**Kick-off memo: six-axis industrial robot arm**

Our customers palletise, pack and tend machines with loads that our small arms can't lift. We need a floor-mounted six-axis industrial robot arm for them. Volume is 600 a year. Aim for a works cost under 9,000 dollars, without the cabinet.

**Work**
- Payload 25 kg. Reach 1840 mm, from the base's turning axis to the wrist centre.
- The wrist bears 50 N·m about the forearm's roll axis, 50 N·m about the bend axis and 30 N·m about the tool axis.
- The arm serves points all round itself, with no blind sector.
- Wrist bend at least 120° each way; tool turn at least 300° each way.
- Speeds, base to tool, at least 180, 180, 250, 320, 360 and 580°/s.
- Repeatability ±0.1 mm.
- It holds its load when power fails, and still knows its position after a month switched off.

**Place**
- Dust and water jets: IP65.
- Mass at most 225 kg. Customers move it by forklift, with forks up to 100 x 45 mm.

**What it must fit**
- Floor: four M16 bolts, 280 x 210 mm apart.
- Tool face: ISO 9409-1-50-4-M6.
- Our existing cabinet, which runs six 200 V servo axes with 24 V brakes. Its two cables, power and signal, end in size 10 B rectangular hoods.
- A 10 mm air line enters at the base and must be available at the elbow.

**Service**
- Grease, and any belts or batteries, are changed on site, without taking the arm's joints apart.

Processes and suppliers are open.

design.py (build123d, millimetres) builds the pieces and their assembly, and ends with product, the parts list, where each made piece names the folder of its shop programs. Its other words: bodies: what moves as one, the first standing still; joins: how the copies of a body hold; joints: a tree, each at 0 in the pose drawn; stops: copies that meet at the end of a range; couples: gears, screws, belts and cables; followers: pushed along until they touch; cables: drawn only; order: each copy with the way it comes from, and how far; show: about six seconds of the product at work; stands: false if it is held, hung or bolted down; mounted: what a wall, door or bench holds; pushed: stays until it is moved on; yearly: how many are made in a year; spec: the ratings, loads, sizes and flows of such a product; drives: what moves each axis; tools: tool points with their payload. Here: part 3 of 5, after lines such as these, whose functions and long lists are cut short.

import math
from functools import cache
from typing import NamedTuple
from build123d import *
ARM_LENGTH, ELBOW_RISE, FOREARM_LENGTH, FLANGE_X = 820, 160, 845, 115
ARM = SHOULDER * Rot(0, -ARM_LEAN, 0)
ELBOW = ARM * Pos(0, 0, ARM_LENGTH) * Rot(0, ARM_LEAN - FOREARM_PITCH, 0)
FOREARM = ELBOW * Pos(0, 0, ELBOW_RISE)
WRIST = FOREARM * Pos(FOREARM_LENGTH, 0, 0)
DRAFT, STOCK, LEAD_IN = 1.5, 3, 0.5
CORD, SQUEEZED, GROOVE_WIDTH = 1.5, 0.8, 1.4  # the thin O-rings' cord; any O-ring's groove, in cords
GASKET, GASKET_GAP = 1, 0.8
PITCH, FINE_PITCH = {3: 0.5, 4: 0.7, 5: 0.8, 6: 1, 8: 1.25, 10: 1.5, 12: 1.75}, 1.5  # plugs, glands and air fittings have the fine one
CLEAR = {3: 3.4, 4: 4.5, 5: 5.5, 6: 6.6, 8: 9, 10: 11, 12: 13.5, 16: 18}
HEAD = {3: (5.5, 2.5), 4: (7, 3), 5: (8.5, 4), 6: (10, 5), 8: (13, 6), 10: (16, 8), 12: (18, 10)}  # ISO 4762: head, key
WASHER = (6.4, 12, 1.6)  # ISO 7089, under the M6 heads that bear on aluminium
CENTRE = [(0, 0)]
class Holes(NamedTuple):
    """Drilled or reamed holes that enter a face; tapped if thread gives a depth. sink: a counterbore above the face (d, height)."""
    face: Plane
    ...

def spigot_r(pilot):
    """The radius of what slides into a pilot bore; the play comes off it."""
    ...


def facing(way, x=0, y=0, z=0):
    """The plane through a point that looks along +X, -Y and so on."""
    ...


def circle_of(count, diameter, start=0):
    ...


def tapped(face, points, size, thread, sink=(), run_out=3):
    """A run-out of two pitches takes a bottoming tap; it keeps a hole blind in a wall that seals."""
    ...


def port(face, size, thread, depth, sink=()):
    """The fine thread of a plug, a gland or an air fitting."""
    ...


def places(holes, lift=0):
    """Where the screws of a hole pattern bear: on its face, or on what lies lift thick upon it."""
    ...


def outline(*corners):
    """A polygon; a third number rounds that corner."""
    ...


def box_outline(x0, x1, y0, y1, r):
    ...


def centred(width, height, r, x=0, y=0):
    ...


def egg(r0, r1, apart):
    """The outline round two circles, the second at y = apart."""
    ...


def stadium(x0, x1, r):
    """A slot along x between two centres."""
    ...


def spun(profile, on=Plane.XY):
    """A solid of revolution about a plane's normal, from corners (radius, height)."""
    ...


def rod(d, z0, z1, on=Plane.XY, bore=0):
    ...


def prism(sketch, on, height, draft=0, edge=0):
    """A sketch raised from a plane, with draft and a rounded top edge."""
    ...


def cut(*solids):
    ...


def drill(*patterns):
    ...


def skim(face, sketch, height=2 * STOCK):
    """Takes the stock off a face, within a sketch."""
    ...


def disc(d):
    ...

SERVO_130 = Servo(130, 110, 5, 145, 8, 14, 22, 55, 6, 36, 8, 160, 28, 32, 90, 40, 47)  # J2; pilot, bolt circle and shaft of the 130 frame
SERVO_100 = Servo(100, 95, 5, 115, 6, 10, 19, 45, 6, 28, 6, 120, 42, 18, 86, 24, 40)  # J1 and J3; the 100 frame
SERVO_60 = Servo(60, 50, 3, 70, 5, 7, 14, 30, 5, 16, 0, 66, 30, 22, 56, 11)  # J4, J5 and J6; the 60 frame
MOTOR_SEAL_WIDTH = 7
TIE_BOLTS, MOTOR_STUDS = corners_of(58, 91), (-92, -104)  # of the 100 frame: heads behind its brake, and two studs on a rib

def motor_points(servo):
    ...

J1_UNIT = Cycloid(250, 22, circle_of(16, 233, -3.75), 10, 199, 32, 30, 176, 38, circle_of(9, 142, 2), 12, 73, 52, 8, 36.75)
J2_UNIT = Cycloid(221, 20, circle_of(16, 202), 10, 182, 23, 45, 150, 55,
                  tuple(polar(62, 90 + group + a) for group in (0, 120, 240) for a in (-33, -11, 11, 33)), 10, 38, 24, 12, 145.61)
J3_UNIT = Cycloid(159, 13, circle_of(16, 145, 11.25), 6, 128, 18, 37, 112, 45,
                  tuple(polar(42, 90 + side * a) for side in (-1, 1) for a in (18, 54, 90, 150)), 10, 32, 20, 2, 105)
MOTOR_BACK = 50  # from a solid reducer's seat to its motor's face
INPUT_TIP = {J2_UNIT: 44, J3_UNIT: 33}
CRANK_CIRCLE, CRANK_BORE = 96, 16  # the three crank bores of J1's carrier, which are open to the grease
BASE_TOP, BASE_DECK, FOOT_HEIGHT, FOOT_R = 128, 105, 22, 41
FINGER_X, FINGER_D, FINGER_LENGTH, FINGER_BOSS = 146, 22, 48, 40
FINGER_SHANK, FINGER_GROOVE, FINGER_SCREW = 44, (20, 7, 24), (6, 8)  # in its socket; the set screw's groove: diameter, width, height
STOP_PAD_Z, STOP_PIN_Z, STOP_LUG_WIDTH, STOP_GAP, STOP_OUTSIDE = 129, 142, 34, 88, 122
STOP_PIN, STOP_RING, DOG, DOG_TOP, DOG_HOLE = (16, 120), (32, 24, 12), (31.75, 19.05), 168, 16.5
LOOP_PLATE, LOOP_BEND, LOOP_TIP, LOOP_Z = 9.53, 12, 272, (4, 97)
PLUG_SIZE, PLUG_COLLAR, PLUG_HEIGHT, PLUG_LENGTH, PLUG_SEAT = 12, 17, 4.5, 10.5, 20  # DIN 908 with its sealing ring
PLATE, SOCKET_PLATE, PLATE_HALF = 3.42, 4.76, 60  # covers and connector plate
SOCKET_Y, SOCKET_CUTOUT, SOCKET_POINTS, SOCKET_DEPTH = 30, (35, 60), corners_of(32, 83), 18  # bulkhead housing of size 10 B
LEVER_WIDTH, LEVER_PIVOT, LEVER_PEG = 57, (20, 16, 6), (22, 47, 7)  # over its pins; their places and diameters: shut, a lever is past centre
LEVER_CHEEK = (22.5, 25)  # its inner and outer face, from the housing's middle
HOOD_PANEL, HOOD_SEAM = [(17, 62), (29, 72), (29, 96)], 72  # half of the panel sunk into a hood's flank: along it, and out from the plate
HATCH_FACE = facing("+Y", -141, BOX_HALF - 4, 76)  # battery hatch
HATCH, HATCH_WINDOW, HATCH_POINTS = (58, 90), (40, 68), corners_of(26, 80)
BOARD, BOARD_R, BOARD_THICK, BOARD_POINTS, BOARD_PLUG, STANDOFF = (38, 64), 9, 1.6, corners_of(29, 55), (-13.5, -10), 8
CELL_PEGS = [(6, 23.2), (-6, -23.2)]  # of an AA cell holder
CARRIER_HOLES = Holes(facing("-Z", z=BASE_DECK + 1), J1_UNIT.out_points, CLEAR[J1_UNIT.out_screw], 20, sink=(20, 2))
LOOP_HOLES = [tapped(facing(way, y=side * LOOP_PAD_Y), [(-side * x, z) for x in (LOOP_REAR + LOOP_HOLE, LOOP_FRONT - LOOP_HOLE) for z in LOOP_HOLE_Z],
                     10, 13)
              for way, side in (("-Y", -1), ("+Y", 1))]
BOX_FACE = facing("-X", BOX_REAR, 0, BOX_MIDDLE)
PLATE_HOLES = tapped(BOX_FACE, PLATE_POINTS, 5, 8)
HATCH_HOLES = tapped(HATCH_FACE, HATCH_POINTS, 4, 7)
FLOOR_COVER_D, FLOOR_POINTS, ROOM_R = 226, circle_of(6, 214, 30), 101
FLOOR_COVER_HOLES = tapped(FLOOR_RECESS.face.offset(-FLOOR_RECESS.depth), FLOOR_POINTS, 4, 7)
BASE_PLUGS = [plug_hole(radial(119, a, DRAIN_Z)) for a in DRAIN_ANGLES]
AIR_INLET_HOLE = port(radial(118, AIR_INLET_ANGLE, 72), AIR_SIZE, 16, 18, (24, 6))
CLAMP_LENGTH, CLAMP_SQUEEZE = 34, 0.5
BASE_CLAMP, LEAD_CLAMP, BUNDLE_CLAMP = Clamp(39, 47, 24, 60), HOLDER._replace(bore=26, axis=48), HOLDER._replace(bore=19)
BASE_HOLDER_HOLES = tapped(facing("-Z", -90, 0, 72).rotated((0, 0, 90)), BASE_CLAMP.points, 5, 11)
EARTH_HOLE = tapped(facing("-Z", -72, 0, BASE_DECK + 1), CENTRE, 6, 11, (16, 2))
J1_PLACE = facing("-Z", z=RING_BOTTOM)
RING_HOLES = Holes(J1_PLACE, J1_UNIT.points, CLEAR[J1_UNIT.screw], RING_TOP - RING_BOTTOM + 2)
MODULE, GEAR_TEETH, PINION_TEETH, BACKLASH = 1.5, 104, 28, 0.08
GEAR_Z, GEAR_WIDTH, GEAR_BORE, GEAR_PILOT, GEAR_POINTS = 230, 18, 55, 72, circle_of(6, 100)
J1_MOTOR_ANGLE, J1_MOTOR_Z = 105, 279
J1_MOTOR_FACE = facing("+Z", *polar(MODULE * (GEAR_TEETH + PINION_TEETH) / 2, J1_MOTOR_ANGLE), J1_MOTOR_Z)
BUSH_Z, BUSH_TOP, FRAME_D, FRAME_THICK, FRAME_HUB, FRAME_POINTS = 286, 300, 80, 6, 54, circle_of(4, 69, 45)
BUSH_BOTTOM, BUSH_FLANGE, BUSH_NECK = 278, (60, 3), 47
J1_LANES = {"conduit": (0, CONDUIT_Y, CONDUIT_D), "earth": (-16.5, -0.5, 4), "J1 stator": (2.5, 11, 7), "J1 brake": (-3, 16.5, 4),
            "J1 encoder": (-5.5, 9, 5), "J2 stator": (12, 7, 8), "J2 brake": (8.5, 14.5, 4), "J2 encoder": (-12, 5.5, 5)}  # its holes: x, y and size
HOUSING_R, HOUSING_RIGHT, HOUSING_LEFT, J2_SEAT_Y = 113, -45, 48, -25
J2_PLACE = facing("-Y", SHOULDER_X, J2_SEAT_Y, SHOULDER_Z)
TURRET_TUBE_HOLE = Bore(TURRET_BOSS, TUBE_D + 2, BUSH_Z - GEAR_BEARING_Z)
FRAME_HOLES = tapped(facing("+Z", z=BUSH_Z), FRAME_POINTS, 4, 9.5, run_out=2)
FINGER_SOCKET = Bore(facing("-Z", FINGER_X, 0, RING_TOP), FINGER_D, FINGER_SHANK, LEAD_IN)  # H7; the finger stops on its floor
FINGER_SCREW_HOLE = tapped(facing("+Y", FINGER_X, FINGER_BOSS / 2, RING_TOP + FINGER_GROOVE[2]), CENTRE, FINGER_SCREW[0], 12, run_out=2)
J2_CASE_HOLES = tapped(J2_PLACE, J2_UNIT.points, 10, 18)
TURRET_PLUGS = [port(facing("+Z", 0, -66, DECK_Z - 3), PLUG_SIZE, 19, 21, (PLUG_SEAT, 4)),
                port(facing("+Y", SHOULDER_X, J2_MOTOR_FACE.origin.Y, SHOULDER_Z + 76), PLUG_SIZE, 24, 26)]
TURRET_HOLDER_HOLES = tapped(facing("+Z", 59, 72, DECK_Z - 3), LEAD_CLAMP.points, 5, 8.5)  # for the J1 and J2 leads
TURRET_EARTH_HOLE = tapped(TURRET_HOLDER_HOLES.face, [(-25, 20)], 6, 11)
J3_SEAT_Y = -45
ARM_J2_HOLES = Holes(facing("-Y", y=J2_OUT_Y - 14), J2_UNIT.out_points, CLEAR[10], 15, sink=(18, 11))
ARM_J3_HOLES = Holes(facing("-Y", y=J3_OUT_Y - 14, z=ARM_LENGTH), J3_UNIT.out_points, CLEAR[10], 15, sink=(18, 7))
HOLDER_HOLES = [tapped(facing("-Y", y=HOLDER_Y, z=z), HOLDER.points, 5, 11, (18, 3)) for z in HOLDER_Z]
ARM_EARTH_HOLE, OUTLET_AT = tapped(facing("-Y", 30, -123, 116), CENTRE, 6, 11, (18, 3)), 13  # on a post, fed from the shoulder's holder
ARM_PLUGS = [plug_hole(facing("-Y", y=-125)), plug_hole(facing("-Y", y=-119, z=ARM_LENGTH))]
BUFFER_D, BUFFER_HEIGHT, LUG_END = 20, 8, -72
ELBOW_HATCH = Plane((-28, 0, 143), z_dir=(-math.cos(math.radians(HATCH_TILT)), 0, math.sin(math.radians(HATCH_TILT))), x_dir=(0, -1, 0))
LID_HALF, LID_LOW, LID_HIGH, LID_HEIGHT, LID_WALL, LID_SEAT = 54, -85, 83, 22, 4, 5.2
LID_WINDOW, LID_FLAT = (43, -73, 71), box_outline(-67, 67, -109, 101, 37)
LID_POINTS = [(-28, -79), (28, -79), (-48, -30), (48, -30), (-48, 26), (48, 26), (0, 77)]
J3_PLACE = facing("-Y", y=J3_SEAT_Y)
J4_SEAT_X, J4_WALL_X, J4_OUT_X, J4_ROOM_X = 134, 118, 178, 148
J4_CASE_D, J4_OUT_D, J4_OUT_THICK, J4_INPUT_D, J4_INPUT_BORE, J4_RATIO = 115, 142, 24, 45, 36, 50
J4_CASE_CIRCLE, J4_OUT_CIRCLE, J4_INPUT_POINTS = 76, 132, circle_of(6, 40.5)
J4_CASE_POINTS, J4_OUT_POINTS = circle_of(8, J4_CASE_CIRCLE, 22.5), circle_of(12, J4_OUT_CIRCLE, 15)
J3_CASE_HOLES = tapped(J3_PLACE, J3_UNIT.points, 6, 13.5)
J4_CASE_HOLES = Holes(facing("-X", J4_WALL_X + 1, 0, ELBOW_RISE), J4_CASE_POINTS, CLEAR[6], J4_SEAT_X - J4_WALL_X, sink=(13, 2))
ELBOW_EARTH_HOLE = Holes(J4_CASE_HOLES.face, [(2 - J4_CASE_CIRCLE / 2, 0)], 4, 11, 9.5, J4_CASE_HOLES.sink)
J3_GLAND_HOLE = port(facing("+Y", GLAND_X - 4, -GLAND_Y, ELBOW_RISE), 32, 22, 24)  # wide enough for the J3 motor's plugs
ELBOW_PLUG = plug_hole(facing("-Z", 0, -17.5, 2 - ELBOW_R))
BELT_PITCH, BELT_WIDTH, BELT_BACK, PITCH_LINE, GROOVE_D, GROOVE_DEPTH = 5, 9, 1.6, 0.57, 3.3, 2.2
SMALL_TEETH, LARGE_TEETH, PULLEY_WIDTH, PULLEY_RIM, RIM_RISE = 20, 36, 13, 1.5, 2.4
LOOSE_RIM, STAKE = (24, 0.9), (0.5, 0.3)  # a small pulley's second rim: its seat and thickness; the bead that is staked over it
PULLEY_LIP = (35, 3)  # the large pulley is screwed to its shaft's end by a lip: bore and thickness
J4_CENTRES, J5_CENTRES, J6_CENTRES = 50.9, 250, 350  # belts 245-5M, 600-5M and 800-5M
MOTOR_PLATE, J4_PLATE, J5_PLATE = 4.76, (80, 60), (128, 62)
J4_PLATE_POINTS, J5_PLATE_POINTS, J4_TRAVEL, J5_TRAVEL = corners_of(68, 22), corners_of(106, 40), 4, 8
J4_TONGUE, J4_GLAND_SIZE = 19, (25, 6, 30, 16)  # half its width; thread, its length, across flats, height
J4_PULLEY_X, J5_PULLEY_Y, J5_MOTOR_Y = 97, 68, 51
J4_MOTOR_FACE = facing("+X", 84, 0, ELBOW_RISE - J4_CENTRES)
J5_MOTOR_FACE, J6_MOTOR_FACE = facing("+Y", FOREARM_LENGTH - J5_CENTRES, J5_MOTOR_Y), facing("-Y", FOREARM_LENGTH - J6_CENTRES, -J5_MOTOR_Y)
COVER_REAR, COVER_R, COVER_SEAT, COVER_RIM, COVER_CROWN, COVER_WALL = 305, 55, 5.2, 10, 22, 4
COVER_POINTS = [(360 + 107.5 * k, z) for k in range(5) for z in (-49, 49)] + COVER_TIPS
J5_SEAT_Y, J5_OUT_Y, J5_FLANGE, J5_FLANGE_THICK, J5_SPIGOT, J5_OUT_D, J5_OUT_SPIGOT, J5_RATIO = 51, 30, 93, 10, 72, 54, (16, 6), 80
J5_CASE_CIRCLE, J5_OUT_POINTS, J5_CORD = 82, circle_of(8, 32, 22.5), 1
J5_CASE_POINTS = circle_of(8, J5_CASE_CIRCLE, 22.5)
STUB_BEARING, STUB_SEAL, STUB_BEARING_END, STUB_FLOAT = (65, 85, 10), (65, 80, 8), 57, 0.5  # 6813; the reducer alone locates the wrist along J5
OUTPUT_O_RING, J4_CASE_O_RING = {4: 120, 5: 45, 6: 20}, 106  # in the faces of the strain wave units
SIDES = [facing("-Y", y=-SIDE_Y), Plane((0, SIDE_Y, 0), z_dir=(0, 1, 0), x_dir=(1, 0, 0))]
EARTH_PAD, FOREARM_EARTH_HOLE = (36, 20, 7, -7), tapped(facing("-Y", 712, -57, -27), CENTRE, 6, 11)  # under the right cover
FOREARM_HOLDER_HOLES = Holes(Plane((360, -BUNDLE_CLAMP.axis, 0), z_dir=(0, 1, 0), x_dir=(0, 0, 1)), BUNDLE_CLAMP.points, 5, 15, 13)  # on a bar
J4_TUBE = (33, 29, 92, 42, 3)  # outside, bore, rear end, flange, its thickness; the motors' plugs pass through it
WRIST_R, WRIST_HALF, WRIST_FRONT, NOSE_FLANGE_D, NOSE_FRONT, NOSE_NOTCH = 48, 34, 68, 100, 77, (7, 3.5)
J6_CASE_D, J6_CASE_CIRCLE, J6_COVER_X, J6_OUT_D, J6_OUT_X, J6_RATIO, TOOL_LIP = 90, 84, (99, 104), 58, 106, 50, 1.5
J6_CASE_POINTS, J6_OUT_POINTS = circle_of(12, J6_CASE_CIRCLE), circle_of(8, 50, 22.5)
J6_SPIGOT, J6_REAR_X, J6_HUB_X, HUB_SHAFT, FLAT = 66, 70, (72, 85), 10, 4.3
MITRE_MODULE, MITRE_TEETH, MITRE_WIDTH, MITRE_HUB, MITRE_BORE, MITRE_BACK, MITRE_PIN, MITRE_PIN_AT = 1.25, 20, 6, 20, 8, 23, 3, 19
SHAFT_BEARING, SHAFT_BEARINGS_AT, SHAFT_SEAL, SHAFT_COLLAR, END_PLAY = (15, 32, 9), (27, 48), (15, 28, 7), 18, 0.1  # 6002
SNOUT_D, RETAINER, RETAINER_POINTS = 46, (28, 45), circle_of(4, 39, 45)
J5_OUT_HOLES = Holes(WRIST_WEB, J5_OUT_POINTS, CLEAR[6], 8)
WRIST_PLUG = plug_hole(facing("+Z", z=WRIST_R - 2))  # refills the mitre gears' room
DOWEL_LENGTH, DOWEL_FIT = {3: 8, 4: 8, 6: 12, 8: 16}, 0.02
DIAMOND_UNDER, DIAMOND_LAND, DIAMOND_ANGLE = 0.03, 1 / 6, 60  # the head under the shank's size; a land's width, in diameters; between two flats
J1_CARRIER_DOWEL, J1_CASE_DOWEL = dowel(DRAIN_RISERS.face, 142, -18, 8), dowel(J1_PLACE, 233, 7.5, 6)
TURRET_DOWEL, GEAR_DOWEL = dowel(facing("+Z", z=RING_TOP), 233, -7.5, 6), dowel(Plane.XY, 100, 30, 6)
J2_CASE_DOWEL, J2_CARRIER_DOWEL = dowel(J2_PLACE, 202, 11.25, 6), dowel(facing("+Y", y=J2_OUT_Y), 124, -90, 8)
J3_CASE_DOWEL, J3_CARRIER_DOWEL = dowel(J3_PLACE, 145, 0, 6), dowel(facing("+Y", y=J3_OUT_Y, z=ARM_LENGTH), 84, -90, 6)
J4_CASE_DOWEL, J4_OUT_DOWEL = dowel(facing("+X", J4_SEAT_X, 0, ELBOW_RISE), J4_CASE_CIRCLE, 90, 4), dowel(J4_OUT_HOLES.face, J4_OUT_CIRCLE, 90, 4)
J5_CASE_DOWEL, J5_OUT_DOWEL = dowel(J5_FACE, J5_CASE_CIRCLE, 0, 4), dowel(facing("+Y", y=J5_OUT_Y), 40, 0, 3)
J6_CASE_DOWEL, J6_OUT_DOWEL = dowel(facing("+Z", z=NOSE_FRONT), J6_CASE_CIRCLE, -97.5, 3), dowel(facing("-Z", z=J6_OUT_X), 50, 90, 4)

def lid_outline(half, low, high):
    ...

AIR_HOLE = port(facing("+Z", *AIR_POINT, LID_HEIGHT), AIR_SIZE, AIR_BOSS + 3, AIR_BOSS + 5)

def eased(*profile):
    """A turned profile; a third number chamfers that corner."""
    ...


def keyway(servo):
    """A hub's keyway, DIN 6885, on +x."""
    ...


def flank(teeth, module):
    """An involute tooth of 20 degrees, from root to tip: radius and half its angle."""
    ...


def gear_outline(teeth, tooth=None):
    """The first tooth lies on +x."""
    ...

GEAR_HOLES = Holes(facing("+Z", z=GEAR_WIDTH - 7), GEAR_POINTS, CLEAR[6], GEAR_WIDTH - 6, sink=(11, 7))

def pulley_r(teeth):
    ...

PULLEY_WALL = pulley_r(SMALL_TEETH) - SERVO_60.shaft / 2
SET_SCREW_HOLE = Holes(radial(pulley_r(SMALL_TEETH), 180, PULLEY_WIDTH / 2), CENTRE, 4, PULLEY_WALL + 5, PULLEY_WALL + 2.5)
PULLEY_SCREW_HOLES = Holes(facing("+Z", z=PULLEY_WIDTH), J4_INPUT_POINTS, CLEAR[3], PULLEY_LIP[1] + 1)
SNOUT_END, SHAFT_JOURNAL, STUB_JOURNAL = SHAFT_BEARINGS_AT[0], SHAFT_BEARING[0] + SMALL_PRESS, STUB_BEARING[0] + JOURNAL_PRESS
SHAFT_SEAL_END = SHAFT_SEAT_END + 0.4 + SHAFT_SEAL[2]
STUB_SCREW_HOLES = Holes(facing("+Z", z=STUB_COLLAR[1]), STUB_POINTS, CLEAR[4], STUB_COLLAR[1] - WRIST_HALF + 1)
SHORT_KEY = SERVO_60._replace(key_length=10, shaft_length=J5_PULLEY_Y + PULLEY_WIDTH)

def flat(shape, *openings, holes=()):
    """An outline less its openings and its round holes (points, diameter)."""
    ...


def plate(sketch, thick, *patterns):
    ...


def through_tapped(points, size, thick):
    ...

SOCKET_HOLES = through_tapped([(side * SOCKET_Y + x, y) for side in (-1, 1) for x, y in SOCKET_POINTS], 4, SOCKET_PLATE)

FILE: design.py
def floor_cover_flat():
    return flat(disc(FLOOR_COVER_D), holes=[(FLOOR_POINTS, CLEAR[4])])


def make_floor_cover():
    return plate(floor_cover_flat(), PLATE)


def floor_gasket_flat():
    return flat(floor_cover_flat(), disc(2 * ROOM_R))


def make_floor_gasket():
    return plate(floor_gasket_flat(), GASKET)


STANDOFF_HOLES = through_tapped(BOARD_POINTS, 3, PLATE)


def hatch_flat():
    return flat(centred(*HATCH, 10), holes=[(HATCH_POINTS, CLEAR[4])])


def make_battery_cover():
    return plate(hatch_flat(), PLATE, STANDOFF_HOLES)


def hatch_gasket_flat():
    return flat(hatch_flat(), centred(*HATCH_WINDOW, 10))


def make_battery_gasket():
    return plate(hatch_gasket_flat(), GASKET)


def board_flat():
    return flat(centred(*BOARD, BOARD_R), holes=[(BOARD_POINTS, 3.2), (CELL_PEGS, 2.6)])


def make_battery_board():
    return plate(board_flat(), BOARD_THICK)


MOTOR_PLATE_HOLES = through_tapped(motor_points(SERVO_60), 5, MOTOR_PLATE)
J4_GLAND_HOLE = port(facing("-Z", y=J4_CENTRES), J4_GLAND_SIZE[0], MOTOR_PLATE + 2 * FINE_PITCH, MOTOR_PLATE + 3 * FINE_PITCH)


def motor_plate_flat(shape, points, screw, angle, travel):
    """The slots run along the line of centres, to slacken and to tension the belt."""
    slots = [stadium(-travel / 2, travel / 2, CLEAR[screw] / 2).rotate(Axis.Z, angle).translate(point) for point in points]
    return flat(shape, *slots, holes=[(CENTRE, SERVO_60.pilot + 0.3)])


def j4_plate_flat():
    x, y = J4_PLATE[0] / 2, J4_PLATE[1] / 2
    half = [(x, -y, 3), (x, y, 3), (J4_TONGUE, y, 3), (J4_TONGUE, J4_CENTRES + J4_TONGUE, J4_TONGUE - 1)]
    return motor_plate_flat(outline(*half, *[(-x, y, r) for x, y, r in reversed(half)]), J4_PLATE_POINTS, 4, 90, J4_TRAVEL)


def j5_plate_flat():
    return motor_plate_flat(centred(*J5_PLATE, 3), J5_PLATE_POINTS, 5, 0, J5_TRAVEL)


def make_j4_motor_plate():
    return plate(j4_plate_flat(), MOTOR_PLATE, MOTOR_PLATE_HOLES, J4_GLAND_HOLE)


def make_j5_motor_plate():  # the J6 motor stands on the same plate
    return plate(j5_plate_flat(), MOTOR_PLATE, MOTOR_PLATE_HOLES)


RETAINER_SCREW_HOLES = Holes(facing("+Z", z=PLATE), RETAINER_POINTS, CLEAR[3], PLATE + 1)


def retainer_flat():
    return flat(disc(RETAINER[1]), holes=[(CENTRE, RETAINER[0])])


def make_bearing_retainer():
    return plate(retainer_flat(), PLATE, RETAINER_SCREW_HOLES)


def side_gasket_flat():
    return flat(stadium(COVER_REAR, FOREARM_LENGTH, COVER_R - 0.2), stadium(COVER_REAR, FOREARM_LENGTH, COVER_R - 11.8), holes=[(COVER_POINTS, CLEAR[4])])


def make_side_gasket():
    return plate(side_gasket_flat(), GASKET)


def lid_gasket_flat():
    return flat(lid_outline(LID_HALF, LID_LOW, LID_HIGH), lid_outline(*LID_WINDOW), holes=[(LID_POINTS, CLEAR[4])])


def make_elbow_gasket():
    return plate(lid_gasket_flat(), GASKET)


# ---------------------------------------------------------------- bought parts, drawn to their outside sizes
def hexagon(across_flats):
    return outline(*circle_of(6, across_flats / math.cos(math.radians(30))))


def turned(profile, *patterns):
    with BuildPart() as part:
        add(spun(profile))
        drill(*patterns)
    return part.part


@cache
def cap_screw(d, length):
    head, key = HEAD[d]
    tip = min(0.12 * d, 0.6)
    with BuildPart() as part:
        add(spun(eased((0, -length), (d / 2, -length, tip), (d / 2, 0), (head / 2, 0), (head / 2, d, 0.08 * d), (0, d))))
        cut(prism(hexagon(key), facing("+Z", z=0.45 * d), d))
    return part.part


def dowel_pin(d, length):
    return turned(eased((0, 0), (d / 2, 0, d / 10), (d / 2, length, d / 10), (0, length)))


def diamond_pin(d, length):
    """A round shank, and a head that four flats relieve to two lands, on +y and -y."""
    head, land, neck = (d - DIAMOND_UNDER) / 2, DIAMOND_LAND * d / 2, length / 2
    waist = land + head * math.tan(math.radians(DIAMOND_ANGLE / 2))
    with BuildPart() as part:
        add(spun(eased((0, 0), (d / 2, 0, d / 10), (d / 2, neck), (head, neck), (head, length, d / 10), (0, length))))
        for side in (-1, 1):
            relief = outline((side * waist, 0), (side * land, head), (side * d, head), (side * d, -head), (side * land, -head))
            skim(facing("+Z", z=neck), relief, length)
    return part.part


@cache
def plain_ring(bore_d, outside, thick):
    return turned([(bore_d / 2, 0), (outside / 2, 0), (outside / 2, thick), (bore_d / 2, thick)])


@cache
def set_screw(d, length):
    with BuildPart() as part:
        add(spun(eased((0, -length), (d / 2, -length, 0.12 * d), (d / 2, 0), (0, 0))))
        cut(prism(hexagon(d / 2), facing("-Z"), d / 2 - 0.1))
    return part.part


@cache
def stop_ring():
    """Oblong, to cover its lug's face."""
    return plate(flat(centred(*STOP_RING[:2], 3), holes=[(CENTRE, STOP_PIN[0] - 0.4)]), STOP_RING[2])


@cache
def grease_plug():
    with BuildPart() as part:
        add(spun(eased((0, -PLUG_LENGTH), (PLUG_SIZE / 2, -PLUG_LENGTH, 0.6), (PLUG_SIZE / 2, 0), (PLUG_COLLAR / 2, 0),
                       (PLUG_COLLAR / 2, PLUG_HEIGHT, 0.6), (0, PLUG_HEIGHT))))
        cut(prism(hexagon(6), facing("-Z", z=PLUG_HEIGHT), 7))
    return part.part


@cache
def buffer():
    return turned([(0, -8), (3, -8), (3, 0), (BUFFER_D / 2, 0), (BUFFER_D / 2, BUFFER_HEIGHT, 2), (0, BUFFER_HEIGHT)])


@cache
def standoff():
    with BuildPart() as part:
        add(prism(hexagon(5), Plane.XY, STANDOFF))
        add(rod(3, -3, 0))
        cut(rod(3, STANDOFF - 6, STANDOFF))
    return part.part


@cache
def o_ring(bore_d, cord):
    with BuildPart() as part:
        Torus((bore_d + cord) / 2, cord / 2)
    return part.part


def seated(step, spigot, cord=2):
    return step.face.offset(-step.depth / 2).location * o_ring(spigot, cord)


@cache
def lip_seal(bore_d, outside, width):
    """It is open toward +z, where the grease is; its lip presses on the shaft."""
    r, big, k = bore_d / 2, outside / 2, width / 8
    return turned([(r + 1.5, 0), (big, 0), (big, width), (big - 2, width), (big - 2, 2 * k), (r + 3, 2 * k), (r + 3, 7 * k), (r + 1, 7 * k),
                   (r - 0.1, 5.5 * k), (r - 0.1, 5 * k), (r + 1.5, 3 * k)])


def face_groove(bore_d, z, into):
    """The corners of an O-ring's groove in a face of a strain wave unit, from the outside in."""
    r, floor = bore_d / 2, z + into * SQUEEZED * CORD
    return [(r + GROOVE_WIDTH * CORD, z), (r + GROOVE_WIDTH * CORD, floor), (r, floor), (r, z)]


def face_o_ring(bore_d, z, into):
    return Pos(0, 0, z + into * SQUEEZED * CORD / 2) * o_ring(bore_d, CORD)


@cache
def bearing_ring(size, outer):
    bore_d, outside, width = size
    play = 0.1 * outer
    land, crest = ((bore_d + share * (outside - bore_d)) / 2 + play for share in (0.32, 0.72))
    low, high = 0.3 * width - play, 0.7 * width + play
    race = [(land, width), (land, high), (crest, high), (crest, low), (land, low), (land, 0)]
    return turned(eased((outside / 2, 0, 0.3), (outside / 2, width, 0.3), *race) if outer else [(bore_d / 2, 0), (bore_d / 2, width), *race])


@cache
def mitre_gear():
    """Straight teeth, whose cone has its apex at the origin; on the back cone they are those of a spur gear."""
    pitch_r, root2 = MITRE_MODULE * MITRE_TEETH / 2, math.sqrt(2)
    heights = [(r / root2 - pitch_r, half * root2) for r, half in flank(MITRE_TEETH * root2, MITRE_MODULE)]
    toe, hub = pitch_r - MITRE_WIDTH / root2, MITRE_HUB / 2
    with BuildPart() as part:
        loft([Pos(0, 0, z) * gear_outline(MITRE_TEETH, [(z * (pitch_r + h) / (pitch_r - h), half) for h, half in heights])
              for z in (toe - 2, MITRE_BACK + 1)], ruled=True)
        add(spun([(MITRE_BORE / 2, toe + 1), (toe - 1, toe + 1), (toe + 1, toe - 1), (pitch_r + 1.5, pitch_r - 1.5), (hub, 2 * pitch_r - hub),
                  (hub, MITRE_BACK), (MITRE_BORE / 2, MITRE_BACK)]), mode=Mode.INTERSECT)
        cut(rod(MITRE_PIN + DOWEL_FIT, -hub - 1, hub + 1, facing("+Y", z=MITRE_PIN_AT)))
    return part.part


def key_seat(servo, tip):
    """The floor and the outline of a keyway, DIN 6885 A, on +x of a shaft that ends at z = tip."""
    middle, straight = tip - 2 - servo.key_length / 2, servo.key_length - servo.key
    return facing("+X", servo.shaft / 2 - 0.6 * servo.key, 0, middle), stadium(-straight / 2, straight / 2, servo.key / 2).rotate(Axis.Z, 90)


def key_shape(servo, tip):
    floor, slot = key_seat(servo, tip)
    return prism(slot, floor, servo.key)


@cache
def key(servo):
    with BuildPart() as part:
        add(key_shape(servo, servo.shaft_length))
    return part.part


def motor_section(servo, ribbed):
    """A square, cut away at the corners for the screws."""
    half = servo.frame / 2
    nook = motor_points(servo)[0][0] - HEAD[servo.screw][0] / 2 - 1
    with BuildSketch() as section:
        quarter = [(half, nook, 1.5), (nook, nook, 3), (nook, half, 1.5)]
        add(outline(*[(*tuple(Vector(x, y).rotate(Axis.Z, turn))[:2], r) for turn in (0, 90, 180, 270) for x, y, r in quarter]))
        if ribbed:
            with PolarLocations(half, 4):
                with Locations((0, -0.62 * nook), (0, 0.62 * nook)):
                    Rectangle(6, 0.25 * nook, mode=Mode.SUBTRACT)
    return section.face()


def plug_height(servo, part):
    """How far behind the flange the plug of the stator, brake or encoder sits."""
    return {"stator": -servo.stator + 0.13 * servo.frame, "brake": -servo.stator - servo.brake / 2,
            "encoder": -servo.stator - servo.brake - servo.encoder / 2}[part]


def plug_tip(servo, part):
    return {"stator": servo.frame / 2 + servo.plug, "brake": servo.frame / 2 + 0.35 * servo.plug, "encoder": servo.frame / 2 + 0.2 * servo.plug}[part]


def plug_d(servo, part):
    return {"stator": 0.24 * servo.frame, "brake": 0.18 * servo.frame, "encoder": min(0.2 * servo.frame, servo.encoder - 4)}[part]


def motor_plug(servo, part):
    """A round plug on +y."""
    d, tip = plug_d(servo, part), plug_tip(servo, part)
    return spun([(0, servo.cap / 2 - 6), (d / 2 - 1.5, servo.cap / 2 - 6), (d / 2 - 1.5, tip - 0.5 * servo.plug), (d / 2, tip - 0.5 * servo.plug),
                 (d / 2, tip, 1), (0, tip)],
                facing("+Y", z=plug_height(servo, part)))


def rotor_profile(servo, play=0):
    shoulder, core, rear = servo.shaft / 2 + 3 + play, 0.26 * servo.frame + play, -servo.stator - servo.brake - servo.encoder / 3 - play
    return [(0, rear), (shoulder - 3, rear), (shoulder - 3, -servo.stator + 10 - play), (core, -servo.stator + 10 - play),
            (core, -servo.flange - 10 + play), (shoulder, -servo.flange - 10 + play)]


def rotor_room(servo):
    return spun([*rotor_profile(servo, 0.1), (servo.shaft / 2 + 3.1, 10), (0, 10)])


@cache
def motor_stator(servo):
    """The flange lies on z = 0 and the shaft points to +z."""
    with BuildPart() as part:
        add(prism(flat(centred(servo.frame, servo.frame, 0.12 * servo.frame), holes=[(motor_points(servo), CLEAR[servo.screw])]), facing("-Z"),
                  servo.flange))
        add(prism(motor_section(servo, servo.frame > 60), facing("-Z", z=-servo.flange), servo.stator - servo.flange))
        add(spun(eased((0, 0), (spigot_r(servo.pilot), 0), (spigot_r(servo.pilot), servo.pilot_height, LEAD_IN), (0, servo.pilot_height))))
        add(motor_plug(servo, "stator"))
        if servo == SERVO_130:
            cut(prism(box_outline(-25, 25, -servo.stator + 20, -servo.flange - 26, 2), facing("-X", 2 - servo.frame / 2), 3))
        if servo == SERVO_100:
            add([rod(6, -1, 8, facing("+X", servo.frame / 2, TIE_BOLTS[0][0], z)) for z in MOTOR_STUDS])
        if servo.seal:
            cut(rod(servo.seal, servo.pilot_height - MOTOR_SEAL_WIDTH, servo.pilot_height))
        cut(rotor_room(servo))
    return part.part


def motor_seal(motor, servo):
    """It sits in the pilot and runs on the shaft's shoulder, with its lip toward the reducer's grease."""
    return motor * Pos(0, 0, servo.pilot_height - MOTOR_SEAL_WIDTH) * lip_seal(servo.shaft + 6, servo.seal, MOTOR_SEAL_WIDTH)


@cache
def motor_brake(servo):
    with BuildPart() as part:
        section = disc(servo.cap + 12) if servo == SERVO_130 else motor_section(servo, servo.frame > 60)
        add(prism(section, facing("-Z", z=-servo.stator), servo.brake))
        add(motor_plug(servo, "brake"))
        if servo == SERVO_100:
            add([rod(7, 0, 4, facing("-Z", x, y, -servo.stator - servo.brake)) for x, y in TIE_BOLTS])
        cut(rotor_room(servo))
    return part.part


@cache
def motor_encoder(servo):
    front = -servo.stator - servo.brake
    with BuildPart() as part:
        add(spun([(0, front), (0, front - servo.encoder), (servo.cap / 2 - 1, front - servo.encoder, 0.07 * servo.cap), (servo.cap / 2, front)]))
        if servo == SERVO_130:
            with BuildSketch(facing("-Z", z=front - 10)) as fins:
                with PolarLocations(servo.cap / 2, 48):
                    Rectangle(5, 3)
            extrude(fins.sketch, 13, mode=Mode.SUBTRACT)
        add(motor_plug(servo, "encoder"))
        cut(rotor_room(servo))
    return part.part


def motor_end_hole(servo):
    return tapped(facing("+Z", z=servo.shaft_length), CENTRE, servo.end_screw, 2.5 * servo.end_screw)


@cache
def motor_rotor(servo):
    r, neck = (servo.shaft - 0.02) / 2, servo.pilot_height + 1
    with BuildPart() as part:
        add(spun(eased(*rotor_profile(servo), (servo.shaft / 2 + 3, neck), (r, neck), (r, servo.shaft_length, LEAD_IN), (0, servo.shaft_length))))
        cut(key_shape(servo, servo.shaft_length))
        if servo.end_screw:
            drill(motor_end_hole(servo))
    return part.part


def carrier_rim(unit, play=0):
    r = spigot_r(unit.carrier) + play
    return [(r, -play), (r + 4, -play), (r + 4, unit.nose - 10 + play), (r, unit.nose - 10 + play)]


def case_holes(unit):
    return Holes(facing("+Z", z=unit.thick), unit.points, CLEAR[unit.screw], unit.thick)


def carrier_holes(unit):
    return tapped(facing("+Z", z=unit.out), unit.out_points, unit.out_screw, 2 * unit.out_screw + 1)


CASE_DOWEL_HOLE = {J1_UNIT: J1_CASE_DOWEL.sliding(J1_PLACE), J2_UNIT: J2_CASE_DOWEL.sliding(J2_PLACE), J3_UNIT: J3_CASE_DOWEL.sliding(J3_PLACE)}
CARRIER_DOWEL_HOLE = {J1_UNIT: J1_CARRIER_DOWEL.sliding(J1_PLACE), J2_UNIT: J2_CARRIER_DOWEL.sliding(facing("-Y", y=J2_SEAT_Y)),
                      J3_UNIT: J3_CARRIER_DOWEL.sliding(facing("-Y", y=J3_SEAT_Y, z=ARM_LENGTH))}
CARRIER_O_RING = {J1_UNIT: 118, J2_UNIT: 100, J3_UNIT: 60}
CRANK_BORES = {J1_UNIT: [Holes(facing("+Z", z=J1_UNIT.out), circle_of(3, CRANK_CIRCLE, 62), CRANK_BORE, J1_UNIT.out + J1_UNIT.rear + 3)]}


def cycloid_case(unit):
    spigot, rim = spigot_r(unit.spigot), carrier_rim(unit, 0.1)
    return turned(eased((rim[0][0], -unit.rear), (spigot, -unit.rear, 1), (spigot, 0), (unit.flange / 2, 0, 0.5), (unit.flange / 2, unit.thick, 0.5),
                        (spigot, unit.thick), (spigot, unit.nose, 1), (rim[0][0], unit.nose), *reversed(rim)), case_holes(unit), CASE_DOWEL_HOLE[unit])


def cycloid_carrier(unit):
    """Its face has the groove of an O-ring, inside the screws and round the holes that are open to the grease."""
    rim, wide, narrow = carrier_rim(unit), unit.sleeve / 2 + 0.1, unit.stem / 2 + 0.1
    groove = CARRIER_O_RING[unit] / 2
    return turned(eased((wide, -unit.rear - 2), (rim[0][0], -unit.rear - 2, 1), *rim, (rim[0][0], unit.out, LEAD_IN), (groove + 2.7, unit.out),
                        (groove + 2.7, unit.out - 1.6),
                        (groove, unit.out - 1.6), (groove, unit.out), (narrow, unit.out), (narrow, unit.step + 0.1), (wide, unit.step + 0.1)),
                  carrier_holes(unit), CARRIER_DOWEL_HOLE[unit], *CRANK_BORES.get(unit, ()))


def input_gear(unit, servo):
    """Bored and keyed for the motor, with which it comes out; its teeth lie inside the reducer."""
    rear, floor, tip = servo.pilot_height + 3 - MOTOR_BACK, servo.shaft_length - MOTOR_BACK, INPUT_TIP[unit]
    with BuildPart() as part:
        add(spun(eased((servo.shaft / 2, rear, LEAD_IN), (unit.sleeve / 2, rear, 1), (unit.sleeve / 2, unit.step), (unit.stem / 2, unit.step),
                       (unit.stem / 2, tip, 1),
                       (CLEAR[servo.end_screw] / 2, tip), (CLEAR[servo.end_screw] / 2, floor), (servo.shaft / 2, floor))))
        cut(prism(keyway(servo), facing("+Z", z=rear), floor - rear))
    return part.part


SLEEVE_HOLES = Holes(facing("+Z"), GEAR_POINTS, 6, 14, 13)


def j1_input_sleeve():
    """z = 0 is its face under the centre gear."""
    low = J1_PLACE.origin.Z - J1_UNIT.step - GEAR_Z
    return turned(eased((GEAR_BORE / 2, low), (J1_UNIT.sleeve / 2, low), (J1_UNIT.sleeve / 2, -12), (57, -12, 1), (57, 0, 0.5), (spigot_r(GEAR_PILOT), 0),
                        (spigot_r(GEAR_PILOT), 3.5, LEAD_IN), (GEAR_BORE / 2, 3.5)), SLEEVE_HOLES, GEAR_DOWEL.tight)


# The strain wave units have their z along the joint's axis, at the link's own coordinates.
J4_OUT_REAR, J4_INPUT_X = J4_OUT_X - J4_OUT_THICK, J4_PULLEY_X + PULLEY_LIP[1]
J4_CASE_THREADS, J4_INPUT_THREADS = tapped(facing("-Z", z=J4_SEAT_X), J4_CASE_POINTS, 6, 15), tapped(facing("-Z", z=J4_INPUT_X), J4_INPUT_POINTS, 3, 6)
J5_OUT_THREADS = tapped(facing("-Z", z=J5_OUT_Y), J5_OUT_POINTS, 6, 9)
J6_OUT_THREADS = tapped(facing("+Z", z=J6_OUT_X), J6_OUT_POINTS, 4, 9)

def j4_case():
    r, inside = spigot_r(J4_CASE_D), J4_INPUT_D / 2 + 0.1
    return turned(eased((inside, J4_SEAT_X), *reversed(face_groove(J4_CASE_O_RING, J4_SEAT_X, 1)), (r, J4_SEAT_X, LEAD_IN), (r, 168), (40.1, 168),
                        (40.1, 155.9), (inside, 155.9)), J4_CASE_THREADS, J4_CASE_DOWEL.sliding(facing("+X", z=ELBOW_RISE)))


def j4_output():
    r, inside, tube = spigot_r(J4_OUT_D), J4_CASE_D / 2 + 0.1, J4_TUBE[0] / 2 + 0.1
    return turned(eased((inside, J4_OUT_REAR), (r, J4_OUT_REAR, LEAD_IN), (r, J4_OUT_X, LEAD_IN), *face_groove(OUTPUT_O_RING[4], J4_OUT_X, -1),
                        (tube, J4_OUT_X), (tube, 168.1), (inside, 168.1)),
                  Holes(facing("-Z", z=J4_OUT_REAR), J4_OUT_POINTS, CLEAR[5], J4_OUT_THICK), J4_OUT_DOWEL.sliding(facing("+X")))


def j4_wave_generator():
    r = (J4_INPUT_D - 0.02) / 2
    return turned(eased((J4_INPUT_BORE / 2, J4_INPUT_X), (r, J4_INPUT_X, 0.3), (r, 156), (40, 156), (40, 168), (J4_INPUT_BORE / 2, 168)), J4_INPUT_THREADS)


def j5_case():
    r, top, inside, shaft = spigot_r(J5_SPIGOT), J5_SEAT_Y + J5_FLANGE_THICK, J5_OUT_D / 2 + 0.1, SERVO_60.shaft / 2 + 0.1
    return turned(eased((inside, WRIST_HALF + 1), (r, WRIST_HALF + 1, LEAD_IN), (r, J5_SEAT_Y), (J5_FLANGE / 2, J5_SEAT_Y), (J5_FLANGE / 2, top, 0.3),
                        (30, top), (30, J5_PULLEY_Y - 1, 1), (shaft, J5_PULLEY_Y - 1), (shaft, 60.1), (inside, 60.1)),
                  Holes(facing("+Z", z=top), J5_CASE_POINTS, CLEAR[5], J5_FLANGE_THICK), J5_CASE_DOWEL.sliding(facing("+Y", FOREARM_LENGTH)))


def j5_output():
    r, spigot, tip = J5_OUT_D / 2, spigot_r(J5_OUT_SPIGOT[0]), J5_OUT_Y - J5_OUT_SPIGOT[1]
    return turned(eased((0, 49.9), (25.1, 49.9), (25.1, 60), (r, 60), (r, J5_OUT_Y, LEAD_IN), *face_groove(OUTPUT_O_RING[5], J5_OUT_Y, 1),
                        (spigot, J5_OUT_Y), (spigot, tip, LEAD_IN), (0, tip)), J5_OUT_THREADS, J5_OUT_DOWEL.sliding(facing("+Y")))


def j5_wave_generator():
    r, tip = (SERVO_60.shaft - 0.02) / 2, SHORT_KEY.shaft_length
    with BuildPart() as part:
        add(spun(eased((0, 50), (25, 50), (25, 60), (r, 60), (r, tip, LEAD_IN), (0, tip))))
        cut(key_shape(SHORT_KEY, tip))
    return part.part


J6_SCREW_HOLES = Holes(facing("+Z", z=J6_COVER_X[1]), J6_CASE_POINTS, CLEAR[3], J6_COVER_X[1] - NOSE_FRONT)


def j6_case():
    r, inside = spigot_r(J6_SPIGOT), J6_OUT_D / 2 + 0.1
    return turned(eased((25.1, J6_REAR_X), (r, J6_REAR_X, LEAD_IN), (r, NOSE_FRONT), (J6_CASE_D / 2, NOSE_FRONT, 0.3), (J6_CASE_D / 2, J6_COVER_X[0], 0.3),
                        (inside, J6_COVER_X[0]), (inside, 85.9), (25.1, 85.9)), J6_SCREW_HOLES, J6_CASE_DOWEL.sliding())


def j6_cover():
    (x0, x1), inside = J6_COVER_X, J6_OUT_D / 2 + 0.1
    return turned(eased((inside, x0), (J6_CASE_D / 2, x0, 0.3), (J6_CASE_D / 2, x1, 0.3), (inside, x1)), J6_SCREW_HOLES)


def j6_output():
    r = spigot_r(J6_OUT_D)
    return turned(eased((8.1, 86), (r, 86), (r, J6_OUT_X, 0.3), *face_groove(OUTPUT_O_RING[6], J6_OUT_X, -1), (8.1, J6_OUT_X)),
                  J6_OUT_THREADS, J6_OUT_DOWEL.sliding())


def j6_wave_generator():
    """Its bore has the shaft's flat."""
    x0, x1 = J6_HUB_X
    with BuildPart() as bore_room:
        add(rod(HUB_SHAFT, x0, x1))
        skim(facing("+X", FLAT + 0.02), box_outline(-6, 6, x0 + 1.5, x1, 0))
    with BuildPart() as part:
        add(spun([(CLEAR[4] / 2, x0 + 0.2), (25, x0 + 0.2), (25, 85.8), (8, 85.8), (8, x1 + 3), (CLEAR[4] / 2, x1 + 3)]))
        cut(bore_room.part)
    return part.part


@cache
def pulley_rim():
    """Flared outside the teeth, to lead the belt in."""
    (seat, thick), r = LOOSE_RIM, pulley_r(SMALL_TEETH)
    return turned([(seat / 2 + 0.02, 0), (r, 0), (r + RIM_RISE, 0.4), (r + RIM_RISE, thick + 0.4), (r, thick), (seat / 2 + 0.02, thick)])


def belt(teeth0, teeth1, centres):
    """The back of a toothed belt, round pulleys at the origin and at y = centres."""
    with BuildPart() as part:
        add(prism(egg(pulley_r(teeth0) + BELT_BACK, pulley_r(teeth1) + BELT_BACK, centres), facing("+Z", z=2), BELT_WIDTH))
        cut(prism(egg(pulley_r(teeth0) + 0.01, pulley_r(teeth1) + 0.01, centres), Plane.XY, PULLEY_WIDTH))
    return part.part


@cache
def holder(clamp, outlet=0):
    """What it holds runs along y. An outlet lets one core out toward the foot, through a seal."""
    axis, r, inside, end = facing("+Y", z=clamp.axis), clamp.outside / 2, clamp.bore / 2, CLAMP_LENGTH / 2
    with BuildPart() as part:
        add(prism(flat(centred(clamp.apart + 12, 18, 4), holes=[(clamp.points, CLEAR[5])]), Plane.XY, 5))
        add(prism(centred(14, 16, 2), Plane.XY, clamp.axis))
        add(spun([(0, -end), (r, -end, 1), (r, -7), (r - 0.7, -6), (r, -5), (r, 5), (r - 0.7, 6), (r, 7), (r, end, 1), (0, end)], axis))
        cut(spun([(0, -end), (inside + 1, -end), (inside, 2 - end), (inside, end - 2), (inside + 1, end), (0, end)], axis))
        if outlet:
            cut(rod(outlet + 0.1, 0, clamp.axis, facing("+Z", y=OUTLET_AT)))
    return part.part


def clamp_insert(clamp, lanes):
    with BuildPart() as part:
        add(rod(clamp.bore + 2 * CLAMP_SQUEEZE, -CLAMP_LENGTH / 2, CLAMP_LENGTH / 2))
        cut(*[rod(d + 0.1, -CLAMP_LENGTH, CLAMP_LENGTH, facing("+Z", x, y)) for x, y, d in lanes.values()])
    return part.part


def gland(thread, length, across_flats, height, *lanes):
    """Its seal has a hole for each lane: x, y and size."""
    with BuildPart() as part:
        add(rod(thread, -length, 0))
        add(prism(hexagon(across_flats), Plane.XY, 0.2 * height))
        add(spun([(0, 0), (across_flats / 2 - 1, 0), (across_flats / 2 - 1, 0.45 * height), (across_flats / 2 - 2.5, 0.5 * height),
                  (across_flats / 2 - 0.5, 0.55 * height),
                  (across_flats / 2 - 1, height, 0.1 * height), (0, height)]))
        cut(*[rod(d + 0.1, -length, height, facing("+Z", x, y)) for x, y, d in lanes])
    return part.part


def socket_flange():
    return flat(centred(43, 93, 4), holes=[(SOCKET_POINTS, CLEAR[4])])


@cache
def socket_gasket():
    return plate(flat(socket_flange(), centred(*SOCKET_CUTOUT, 2)), GASKET)


def lever_pins(pin, root, tip, ways=(-1, 1)):
    along, up, d = pin
    return [rod(d, root, tip, facing(side, 0, way * along, up)) for side in ("-X", "+X") for way in ways]


def socket_housing():
    """A bulkhead housing of size 10 B with its insert and the pivot bosses of its two levers."""
    with BuildPart() as part:
        add(prism(socket_flange(), Plane.XY, 4))
        add(prism(centred(40, 72, 4), Plane.XY, 28))
        add(prism(centred(SOCKET_CUTOUT[0] - 1, SOCKET_CUTOUT[1] - 3, 2), facing("-Z"), SOCKET_DEPTH))
        add(lever_pins(LEVER_PIVOT, 18, LEVER_CHEEK[0]))
    return part.part


def connector_hood():
    with BuildPart() as part:
        add(prism(centred(43, 78, 5), facing("+Z", z=28), 12))
        add(prism(centred(42, 76, 5), facing("+Z", z=40), 68, 1.5, 4))
        for way in (-1, 1):
            panel = outline(*[(along, way * up, 2) for along, up in (*HOOD_PANEL, *[(-along, up) for along, up in reversed(HOOD_PANEL)])])
            cut(prism(panel, Plane((way * 18, 0, 0), z_dir=(way, 0, 0), x_dir=(0, 1, 0)), 4))
        cut(prism(flat(centred(50, 84, 5), centred(38.6, 72.6, 4)), facing("+Z", z=HOOD_SEAM - 0.5), 1))
        add(lever_pins(LEVER_PEG, 18, LEVER_WIDTH / 2 - 2))
    return part.part


def connector_lever():
    """A stirrup that comes riveted to the housing's pivots; its cheeks hook over the hood's pegs.
    Pressing its thumb tab toward the plate frees them at 13 degrees; it swings 25, clear of plate, screws and floor."""
    along, up, d = LEVER_PEG
    throat, roof = along + d / 2 + 0.02, up + d / 2 + 0.02
    cheek = flat(outline((13, 9, 4), (27, 9, 4), (50, 22, 2), (50, 32, 2), (36, 36, 8), (33, 57, 6), (along - 4, 57, 2), (along - 4, roof),
                         (throat, roof, d / 2), (throat, 34, 6), (13, 22, 4)))
    inner, outer = LEVER_CHEEK
    with BuildPart() as part:
        add(prism(cheek, facing("+X", -outer), 2 * outer))
        cut(prism(box_outline(-inner, inner, 0, 46, 1), Plane.XY, 60))
        add(lever_pins(LEVER_PIVOT, outer, LEVER_WIDTH / 2, ways=(1,)))
        add(prism(box_outline(48, 58, 24, 31, 2), facing("+X", -11), 22))
    return part.part


def cable_bush():
    plug, (flange, thick) = TURRET_TUBE_HOLE.d / 2 + 0.2, BUSH_FLANGE
    with BuildPart() as part:
        add(spun(eased((0, BUSH_BOTTOM), (plug, BUSH_BOTTOM, 1), (plug, BUSH_Z), (flange / 2, BUSH_Z), (flange / 2, BUSH_Z + thick),
                       (BUSH_NECK / 2, BUSH_Z + thick), (BUSH_NECK / 2, BUSH_TOP), (0, BUSH_TOP))))
        cut(*[rod(d + 0.1, BUSH_BOTTOM, BUSH_TOP, facing("+Z", x, y)) for x, y, d in J1_LANES.values()])
    return part.part


def cable_frame():
    """It squeezes the bush's flange onto the deck, and its neck onto the conduit and the leads."""
    neck, recess, squeezed = BUSH_NECK / 2 - 0.4, BUSH_FLANGE[0] / 2 + 0.5, SQUEEZED * BUSH_FLANGE[1]
    return turned([(recess, 0), (FRAME_D / 2, 0), (FRAME_D / 2, FRAME_THICK, 1), (FRAME_HUB / 2, FRAME_THICK, 1), (FRAME_HUB / 2, BUSH_TOP - BUSH_Z, 1),
                   (neck, BUSH_TOP - BUSH_Z), (neck, squeezed), (recess, squeezed)], Holes(facing("+Z", z=FRAME_THICK), FRAME_POINTS, CLEAR[4], FRAME_THICK))


LUG_BARREL = (0, 5.8, 11)  # the mouth of an angled ring terminal


@cache
def angled_lug():
    with BuildPart() as part:
        add(prism(flat(disc(8), holes=[(CENTRE, CLEAR[4])]), Plane.XY, 1))
        add(Solid.make_box(3, 0.8, 7).translate((-1.5, 3.6, 0)))
        add(rod(4, 4.5, LUG_BARREL[2], facing("+Z", *LUG_BARREL[:2])))
    return part.part


@cache
def earth_lug():
    with BuildPart() as part:
        add(prism(flat(egg(6, 3, 5), holes=[(CENTRE, CLEAR[6])]), Plane.XY, 1))
        add(rod(5, 6, 18, facing("+Y", z=4)))
        add(Solid.make_box(3, 2.3, 2.5).translate((-1.5, 5.3, 0)))
    return part.part


# ---------------------------------------------------------------- where things sit
def turn(angle):
    return Rot(0, 0, angle)


def carried(*points):
    """Frames along a bundle's way, so that its cables keep their places; the last has its x along +x."""
    frames, across = [], Vector(1, 0, 0)
    for point in reversed(points):
        ahead = Vector(point[3:]).normalized()
        across = (across - ahead * across.dot(ahead)).normalized()
        frames.insert(0, Plane(point[:3], x_dir=across, z_dir=ahead).location)
    return frames


FLOOR = Pos()
J1_GEAR = Pos(0, 0, GEAR_Z) * turn(J1_MOTOR_ANGLE)
J1_MOTOR = J1_MOTOR_FACE.location * Rot(0, 180, 0)
J1_ROTOR = J1_MOTOR * turn(-J1_MOTOR_ANGLE + 180 / PINION_TEETH)
J1_PINION = J1_ROTOR * Pos(0, 0, J1_MOTOR_Z - GEAR_Z) * Rot(180, 0, 0)
J2_REDUCER, J3_REDUCER = J2_PLACE.location, ELBOW * J3_PLACE.location
J2_ROTOR, J3_ROTOR = (place * Pos(0, 0, -MOTOR_BACK) for place in (J2_REDUCER, J3_REDUCER))
J2_MOTOR, J3_MOTOR = J2_ROTOR * turn(180), J3_ROTOR * turn(90)
J4_AXIS, J6_AXIS = FOREARM * facing("+X").location, WRIST * facing("+X").location
J5_AXIS, STUB_AXIS = WRIST * facing("+Y").location, WRIST * facing("-Y").location
J4_MOTOR, J5_ROTOR, J6_ROTOR = ELBOW * J4_MOTOR_FACE.location, FOREARM * J5_MOTOR_FACE.location, FOREARM * J6_MOTOR_FACE.location * turn(180)
J5_MOTOR, J6_MOTOR = J5_ROTOR * turn(90), J6_ROTOR * turn(-90)
J4_SMALL_PULLEY = J4_MOTOR * Pos(0, 0, J4_PULLEY_X - J4_MOTOR_FACE.origin.X)
J4_LARGE_PULLEY = J4_AXIS * Pos(0, 0, J4_PULLEY_X + PULLEY_WIDTH) * Rot(180, 0, 0)
J5_PULLEYS, J6_PULLEYS = ([rotor * Pos(0, 0, J5_PULLEY_Y + PULLEY_WIDTH - J5_MOTOR_Y) * Rot(180, 0, 0), axis * Pos(0, 0, J5_PULLEY_Y)]
                          for rotor, axis in ((J5_ROTOR, J5_AXIS), (J6_ROTOR, STUB_AXIS)))
SMALL_PULLEYS = [J4_SMALL_PULLEY, *J5_PULLEYS, *J6_PULLEYS]
SET_SCREWS = [place * SET_SCREW_HOLE.face.offset(3.99 - PULLEY_WALL).location for place in SMALL_PULLEYS]
STUB_BEARING_AT = STUB_AXIS * Pos(0, 0, STUB_BEARING_END - STUB_BEARING[2])
SHAFTS = [STUB_AXIS, J6_AXIS * turn(180 / MITRE_TEETH)]
SHAFT_BEARINGS = [shaft * Pos(0, 0, z) for shaft in SHAFTS for z in SHAFT_BEARINGS_AT]
SHAFT_SEALS = [STUB_AXIS * Pos(0, 0, SHAFT_SEAL_END) * Rot(180, 0, 0), J6_AXIS * Pos(0, 0, SHAFT_SEAL_END - SHAFT_SEAL[2])]
RETAINERS = [axis * Pos(0, 0, SNOUT_END) * Rot(180, 0, 0) for axis in (STUB_AXIS, J6_AXIS)]
DOG_AT = Pos(-FINGER_X, 0, STOP_PIN_Z)
STOP_AXIS = DOG_AT * facing("+Y").location
GASKETS = [FOREARM * side.location for side in SIDES]
COVERS = [place * Pos(0, 0, GASKET_GAP) for place in GASKETS]
LID, CONNECTOR_PLATE, BATTERY_COVER = (place * Pos(0, 0, GASKET_GAP) for place in (ELBOW * ELBOW_HATCH.location, BOX_FACE.location, HATCH_FACE.location))
SOCKETS = [CONNECTOR_PLATE * Pos(side * SOCKET_Y, 0, SOCKET_PLATE + GASKET_GAP) for side in (1, -1)]
LEVERS = [place * turn(angle) for place in SOCKETS for angle in (0, 180)]
STANDOFFS = [BATTERY_COVER * Pos(x, y) * Rot(180, 0, 0) for x, y in BOARD_POINTS]
BOARD_AT = BATTERY_COVER * Pos(0, 0, -STANDOFF) * Rot(180, 0, 0)
HOLDERS, BUNDLE_CLAMP_AT = [ARM * holes.face.location for holes in HOLDER_HOLES], FOREARM * FOREARM_HOLDER_HOLES.face.location
# From the harness clamp the bundle makes one loose turn in the base before it rises through the guard tube:
# 550 mm take up J1's half turn each way, partly by winding and unwinding.
CLAMP_X, CLAMP_Y, CLAMP_Z = BASE_HOLDER_HOLES.face.offset(BASE_CLAMP.axis).origin
HARNESS_INSERT, *J1_LOOP = carried((CLAMP_X, CLAMP_Y, CLAMP_Z, 1, 0, 0), (-25, 26, 49, 0.65, 1, 0.1), (52, 59, 41, 1, -0.5, -0.25),
                                   (77, -7, 29, -0.4, -1, -0.05), (55, -32, 32, -1, -0.45, 0.15), (21, -36, 45, -1, 0.35, 0.55), (-1, -16, 70, -0.25, 0.8, 1),
                                   (0, 0, BASE_DECK + 7, 0, 0, 1))
LEAD_INSERT = TURRET_HOLDER_HOLES.face.location * facing("-Y", z=LEAD_CLAMP.axis).location
J4_GLAND, BUNDLE_INSERT = J4_MOTOR * J4_GLAND_HOLE.face.location * turn(180), FOREARM * facing("-X", FOREARM_HOLDER_HOLES.face.origin.X).location
EARTH_LUGS = [EARTH_HOLE.face.location * turn(90), places(TURRET_EARTH_HOLE)[0] * turn(-50), FOREARM * FOREARM_EARTH_HOLE.face.location * turn(90),
              ARM * ARM_EARTH_HOLE.face.location * turn(120)]
ANGLED_LUG = ELBOW * places(ELBOW_EARTH_HOLE)[0]
FLOOR_COVER = FLOOR_COVER_HOLES.face.location * Pos(0, 0, GASKET_GAP)
PLUGS = [*(p.face.location for p in BASE_PLUGS + TURRET_PLUGS), *(ARM * p.face.location for p in ARM_PLUGS), ELBOW * ELBOW_PLUG.face.location,
         WRIST * WRIST_PLUG.face.location]
AIR_FITTINGS = [AIR_INLET_HOLE.face.location, LID * places(AIR_HOLE)[0]]
J3_GLAND = ELBOW * J3_GLAND_HOLE.face.location
FINGER, FINGER_SCREW_AT = FINGER_SOCKET.face.location, FINGER_SCREW_HOLE.face.offset(FINGER_SCREW[1] - 0.01 - (FINGER_BOSS - FINGER_GROOVE[0]) / 2).location


def on(frame, holes, lift=0):
    return [frame * place for place in places(holes, lift)]


def motor_screws(motor, servo):
    return [motor * Pos(x, y, -servo.flange) * Rot(180, 0, 0) for x, y in motor_points(servo)]


WASHERS = {"J4 case washer": ("elbow", on(ELBOW, J4_CASE_HOLES)), "J5 output washer": ("wrist", on(WRIST, J5_OUT_HOLES)),  # body, places
           "Stub sealing ring": ("wrist", on(STUB_AXIS, STUB_SCREW_HOLES))}
WHITE, DARK, STEEL, BLACK = "#f4f4f6 paint", "#525a66 paint", "zinc steel", "blackened steel"
# Class 12.9 on reducers and motors, 10.9 elsewhere.
# Threadlocker holds every screw and seals those that pass a plate; it isn't drawn
SCREWS = {  # body, size, length, finish, places
    "Loop screw": ("base", 10, 20, BLACK, [p for holes in LOOP_HOLES for p in places(holes, LOOP_PLATE)]),
    "Connector plate screw": ("base", 5, 12, STEEL, places(PLATE_HOLES, GASKET_GAP + SOCKET_PLATE)),
    "Socket screw": ("base", 4, 10, STEEL, on(CONNECTOR_PLATE, SOCKET_HOLES, GASKET_GAP + 4)),
    "Battery cover screw": ("base", 4, 10, STEEL, places(HATCH_HOLES, GASKET_GAP + PLATE)),
    "Board screw": ("base", 3, 6, STEEL, [BOARD_AT * Pos(x, y, BOARD_THICK) for x, y in BOARD_POINTS]),
    "Earth screw": ("base", 6, 10, STEEL, places(EARTH_HOLE, 1)),
    "Base holder screw": ("base", 5, 14, STEEL, places(BASE_HOLDER_HOLES, 5)),
    "Floor cover screw": ("base", 4, 10, STEEL, places(FLOOR_COVER_HOLES, GASKET_GAP + PLATE)),
    "J1 carrier screw": ("base", J1_UNIT.out_screw, 40, BLACK, places(CARRIER_HOLES)),
    "Ring screw": ("turret", J1_UNIT.screw, 80, BLACK, places(RING_HOLES, J1_UNIT.thick)),
    "Frame screw": ("turret", 4, 14, STEEL, places(FRAME_HOLES, FRAME_THICK)),
    "Turret earth screw": ("turret", 6, 10, STEEL, places(TURRET_EARTH_HOLE, 1)),
    "Turret holder screw": ("turret", 5, 12, STEEL, places(TURRET_HOLDER_HOLES, 5)),
    "J1 motor screw": ("turret", 6, 20, BLACK, motor_screws(J1_MOTOR, SERVO_100)),
    "J2 case screw": ("turret", 10, 35, WHITE, places(J2_CASE_HOLES, J2_UNIT.thick)),
    "J2 motor screw": ("turret", 8, 25, BLACK, motor_screws(J2_MOTOR, SERVO_130)),
    "Gear screw": ("J1 centre gear", 6, 20, BLACK, on(J1_GEAR, GEAR_HOLES)),
    "Pinion screw": ("J1 rotor", 6, 20, BLACK, [J1_PINION * Pos(0, 0, -4) * Rot(180, 0, 0)]),
    "J2 input screw": ("J2 rotor", 8, 55, BLACK, [J2_REDUCER * Pos(0, 0, INPUT_TIP[J2_UNIT])]),
    "J2 carrier screw": ("upper arm", J2_UNIT.out_screw, 30, WHITE, on(ARM, ARM_J2_HOLES)),
    "J3 carrier screw": ("upper arm", J3_UNIT.out_screw, 30, WHITE, on(ARM, ARM_J3_HOLES)),
    "Arm holder screw": ("upper arm", 5, 14, STEEL, [p for holes in HOLDER_HOLES for p in on(ARM, holes, 5)]),
    "Arm earth screw": ("upper arm", 6, 10, STEEL, on(ARM, ARM_EARTH_HOLE, 1)),
    "J3 input screw": ("J3 rotor", 6, 50, BLACK, [J3_REDUCER * Pos(0, 0, INPUT_TIP[J3_UNIT])]),
    "J3 case screw": ("elbow", 6, 25, WHITE, on(ELBOW, J3_CASE_HOLES, J3_UNIT.thick)),
    "J3 motor screw": ("elbow", 6, 20, BLACK, motor_screws(J3_MOTOR, SERVO_100)),
    "J4 case screw": ("elbow", 6, 30, BLACK, on(ELBOW, J4_CASE_HOLES, WASHER[2])),
    "Pulley screw": ("J4 input", 3, 8, BLACK, on(J4_LARGE_PULLEY, PULLEY_SCREW_HOLES)),
    "J4 motor screw": ("elbow", 5, 12, BLACK, motor_screws(J4_MOTOR, SERVO_60)),
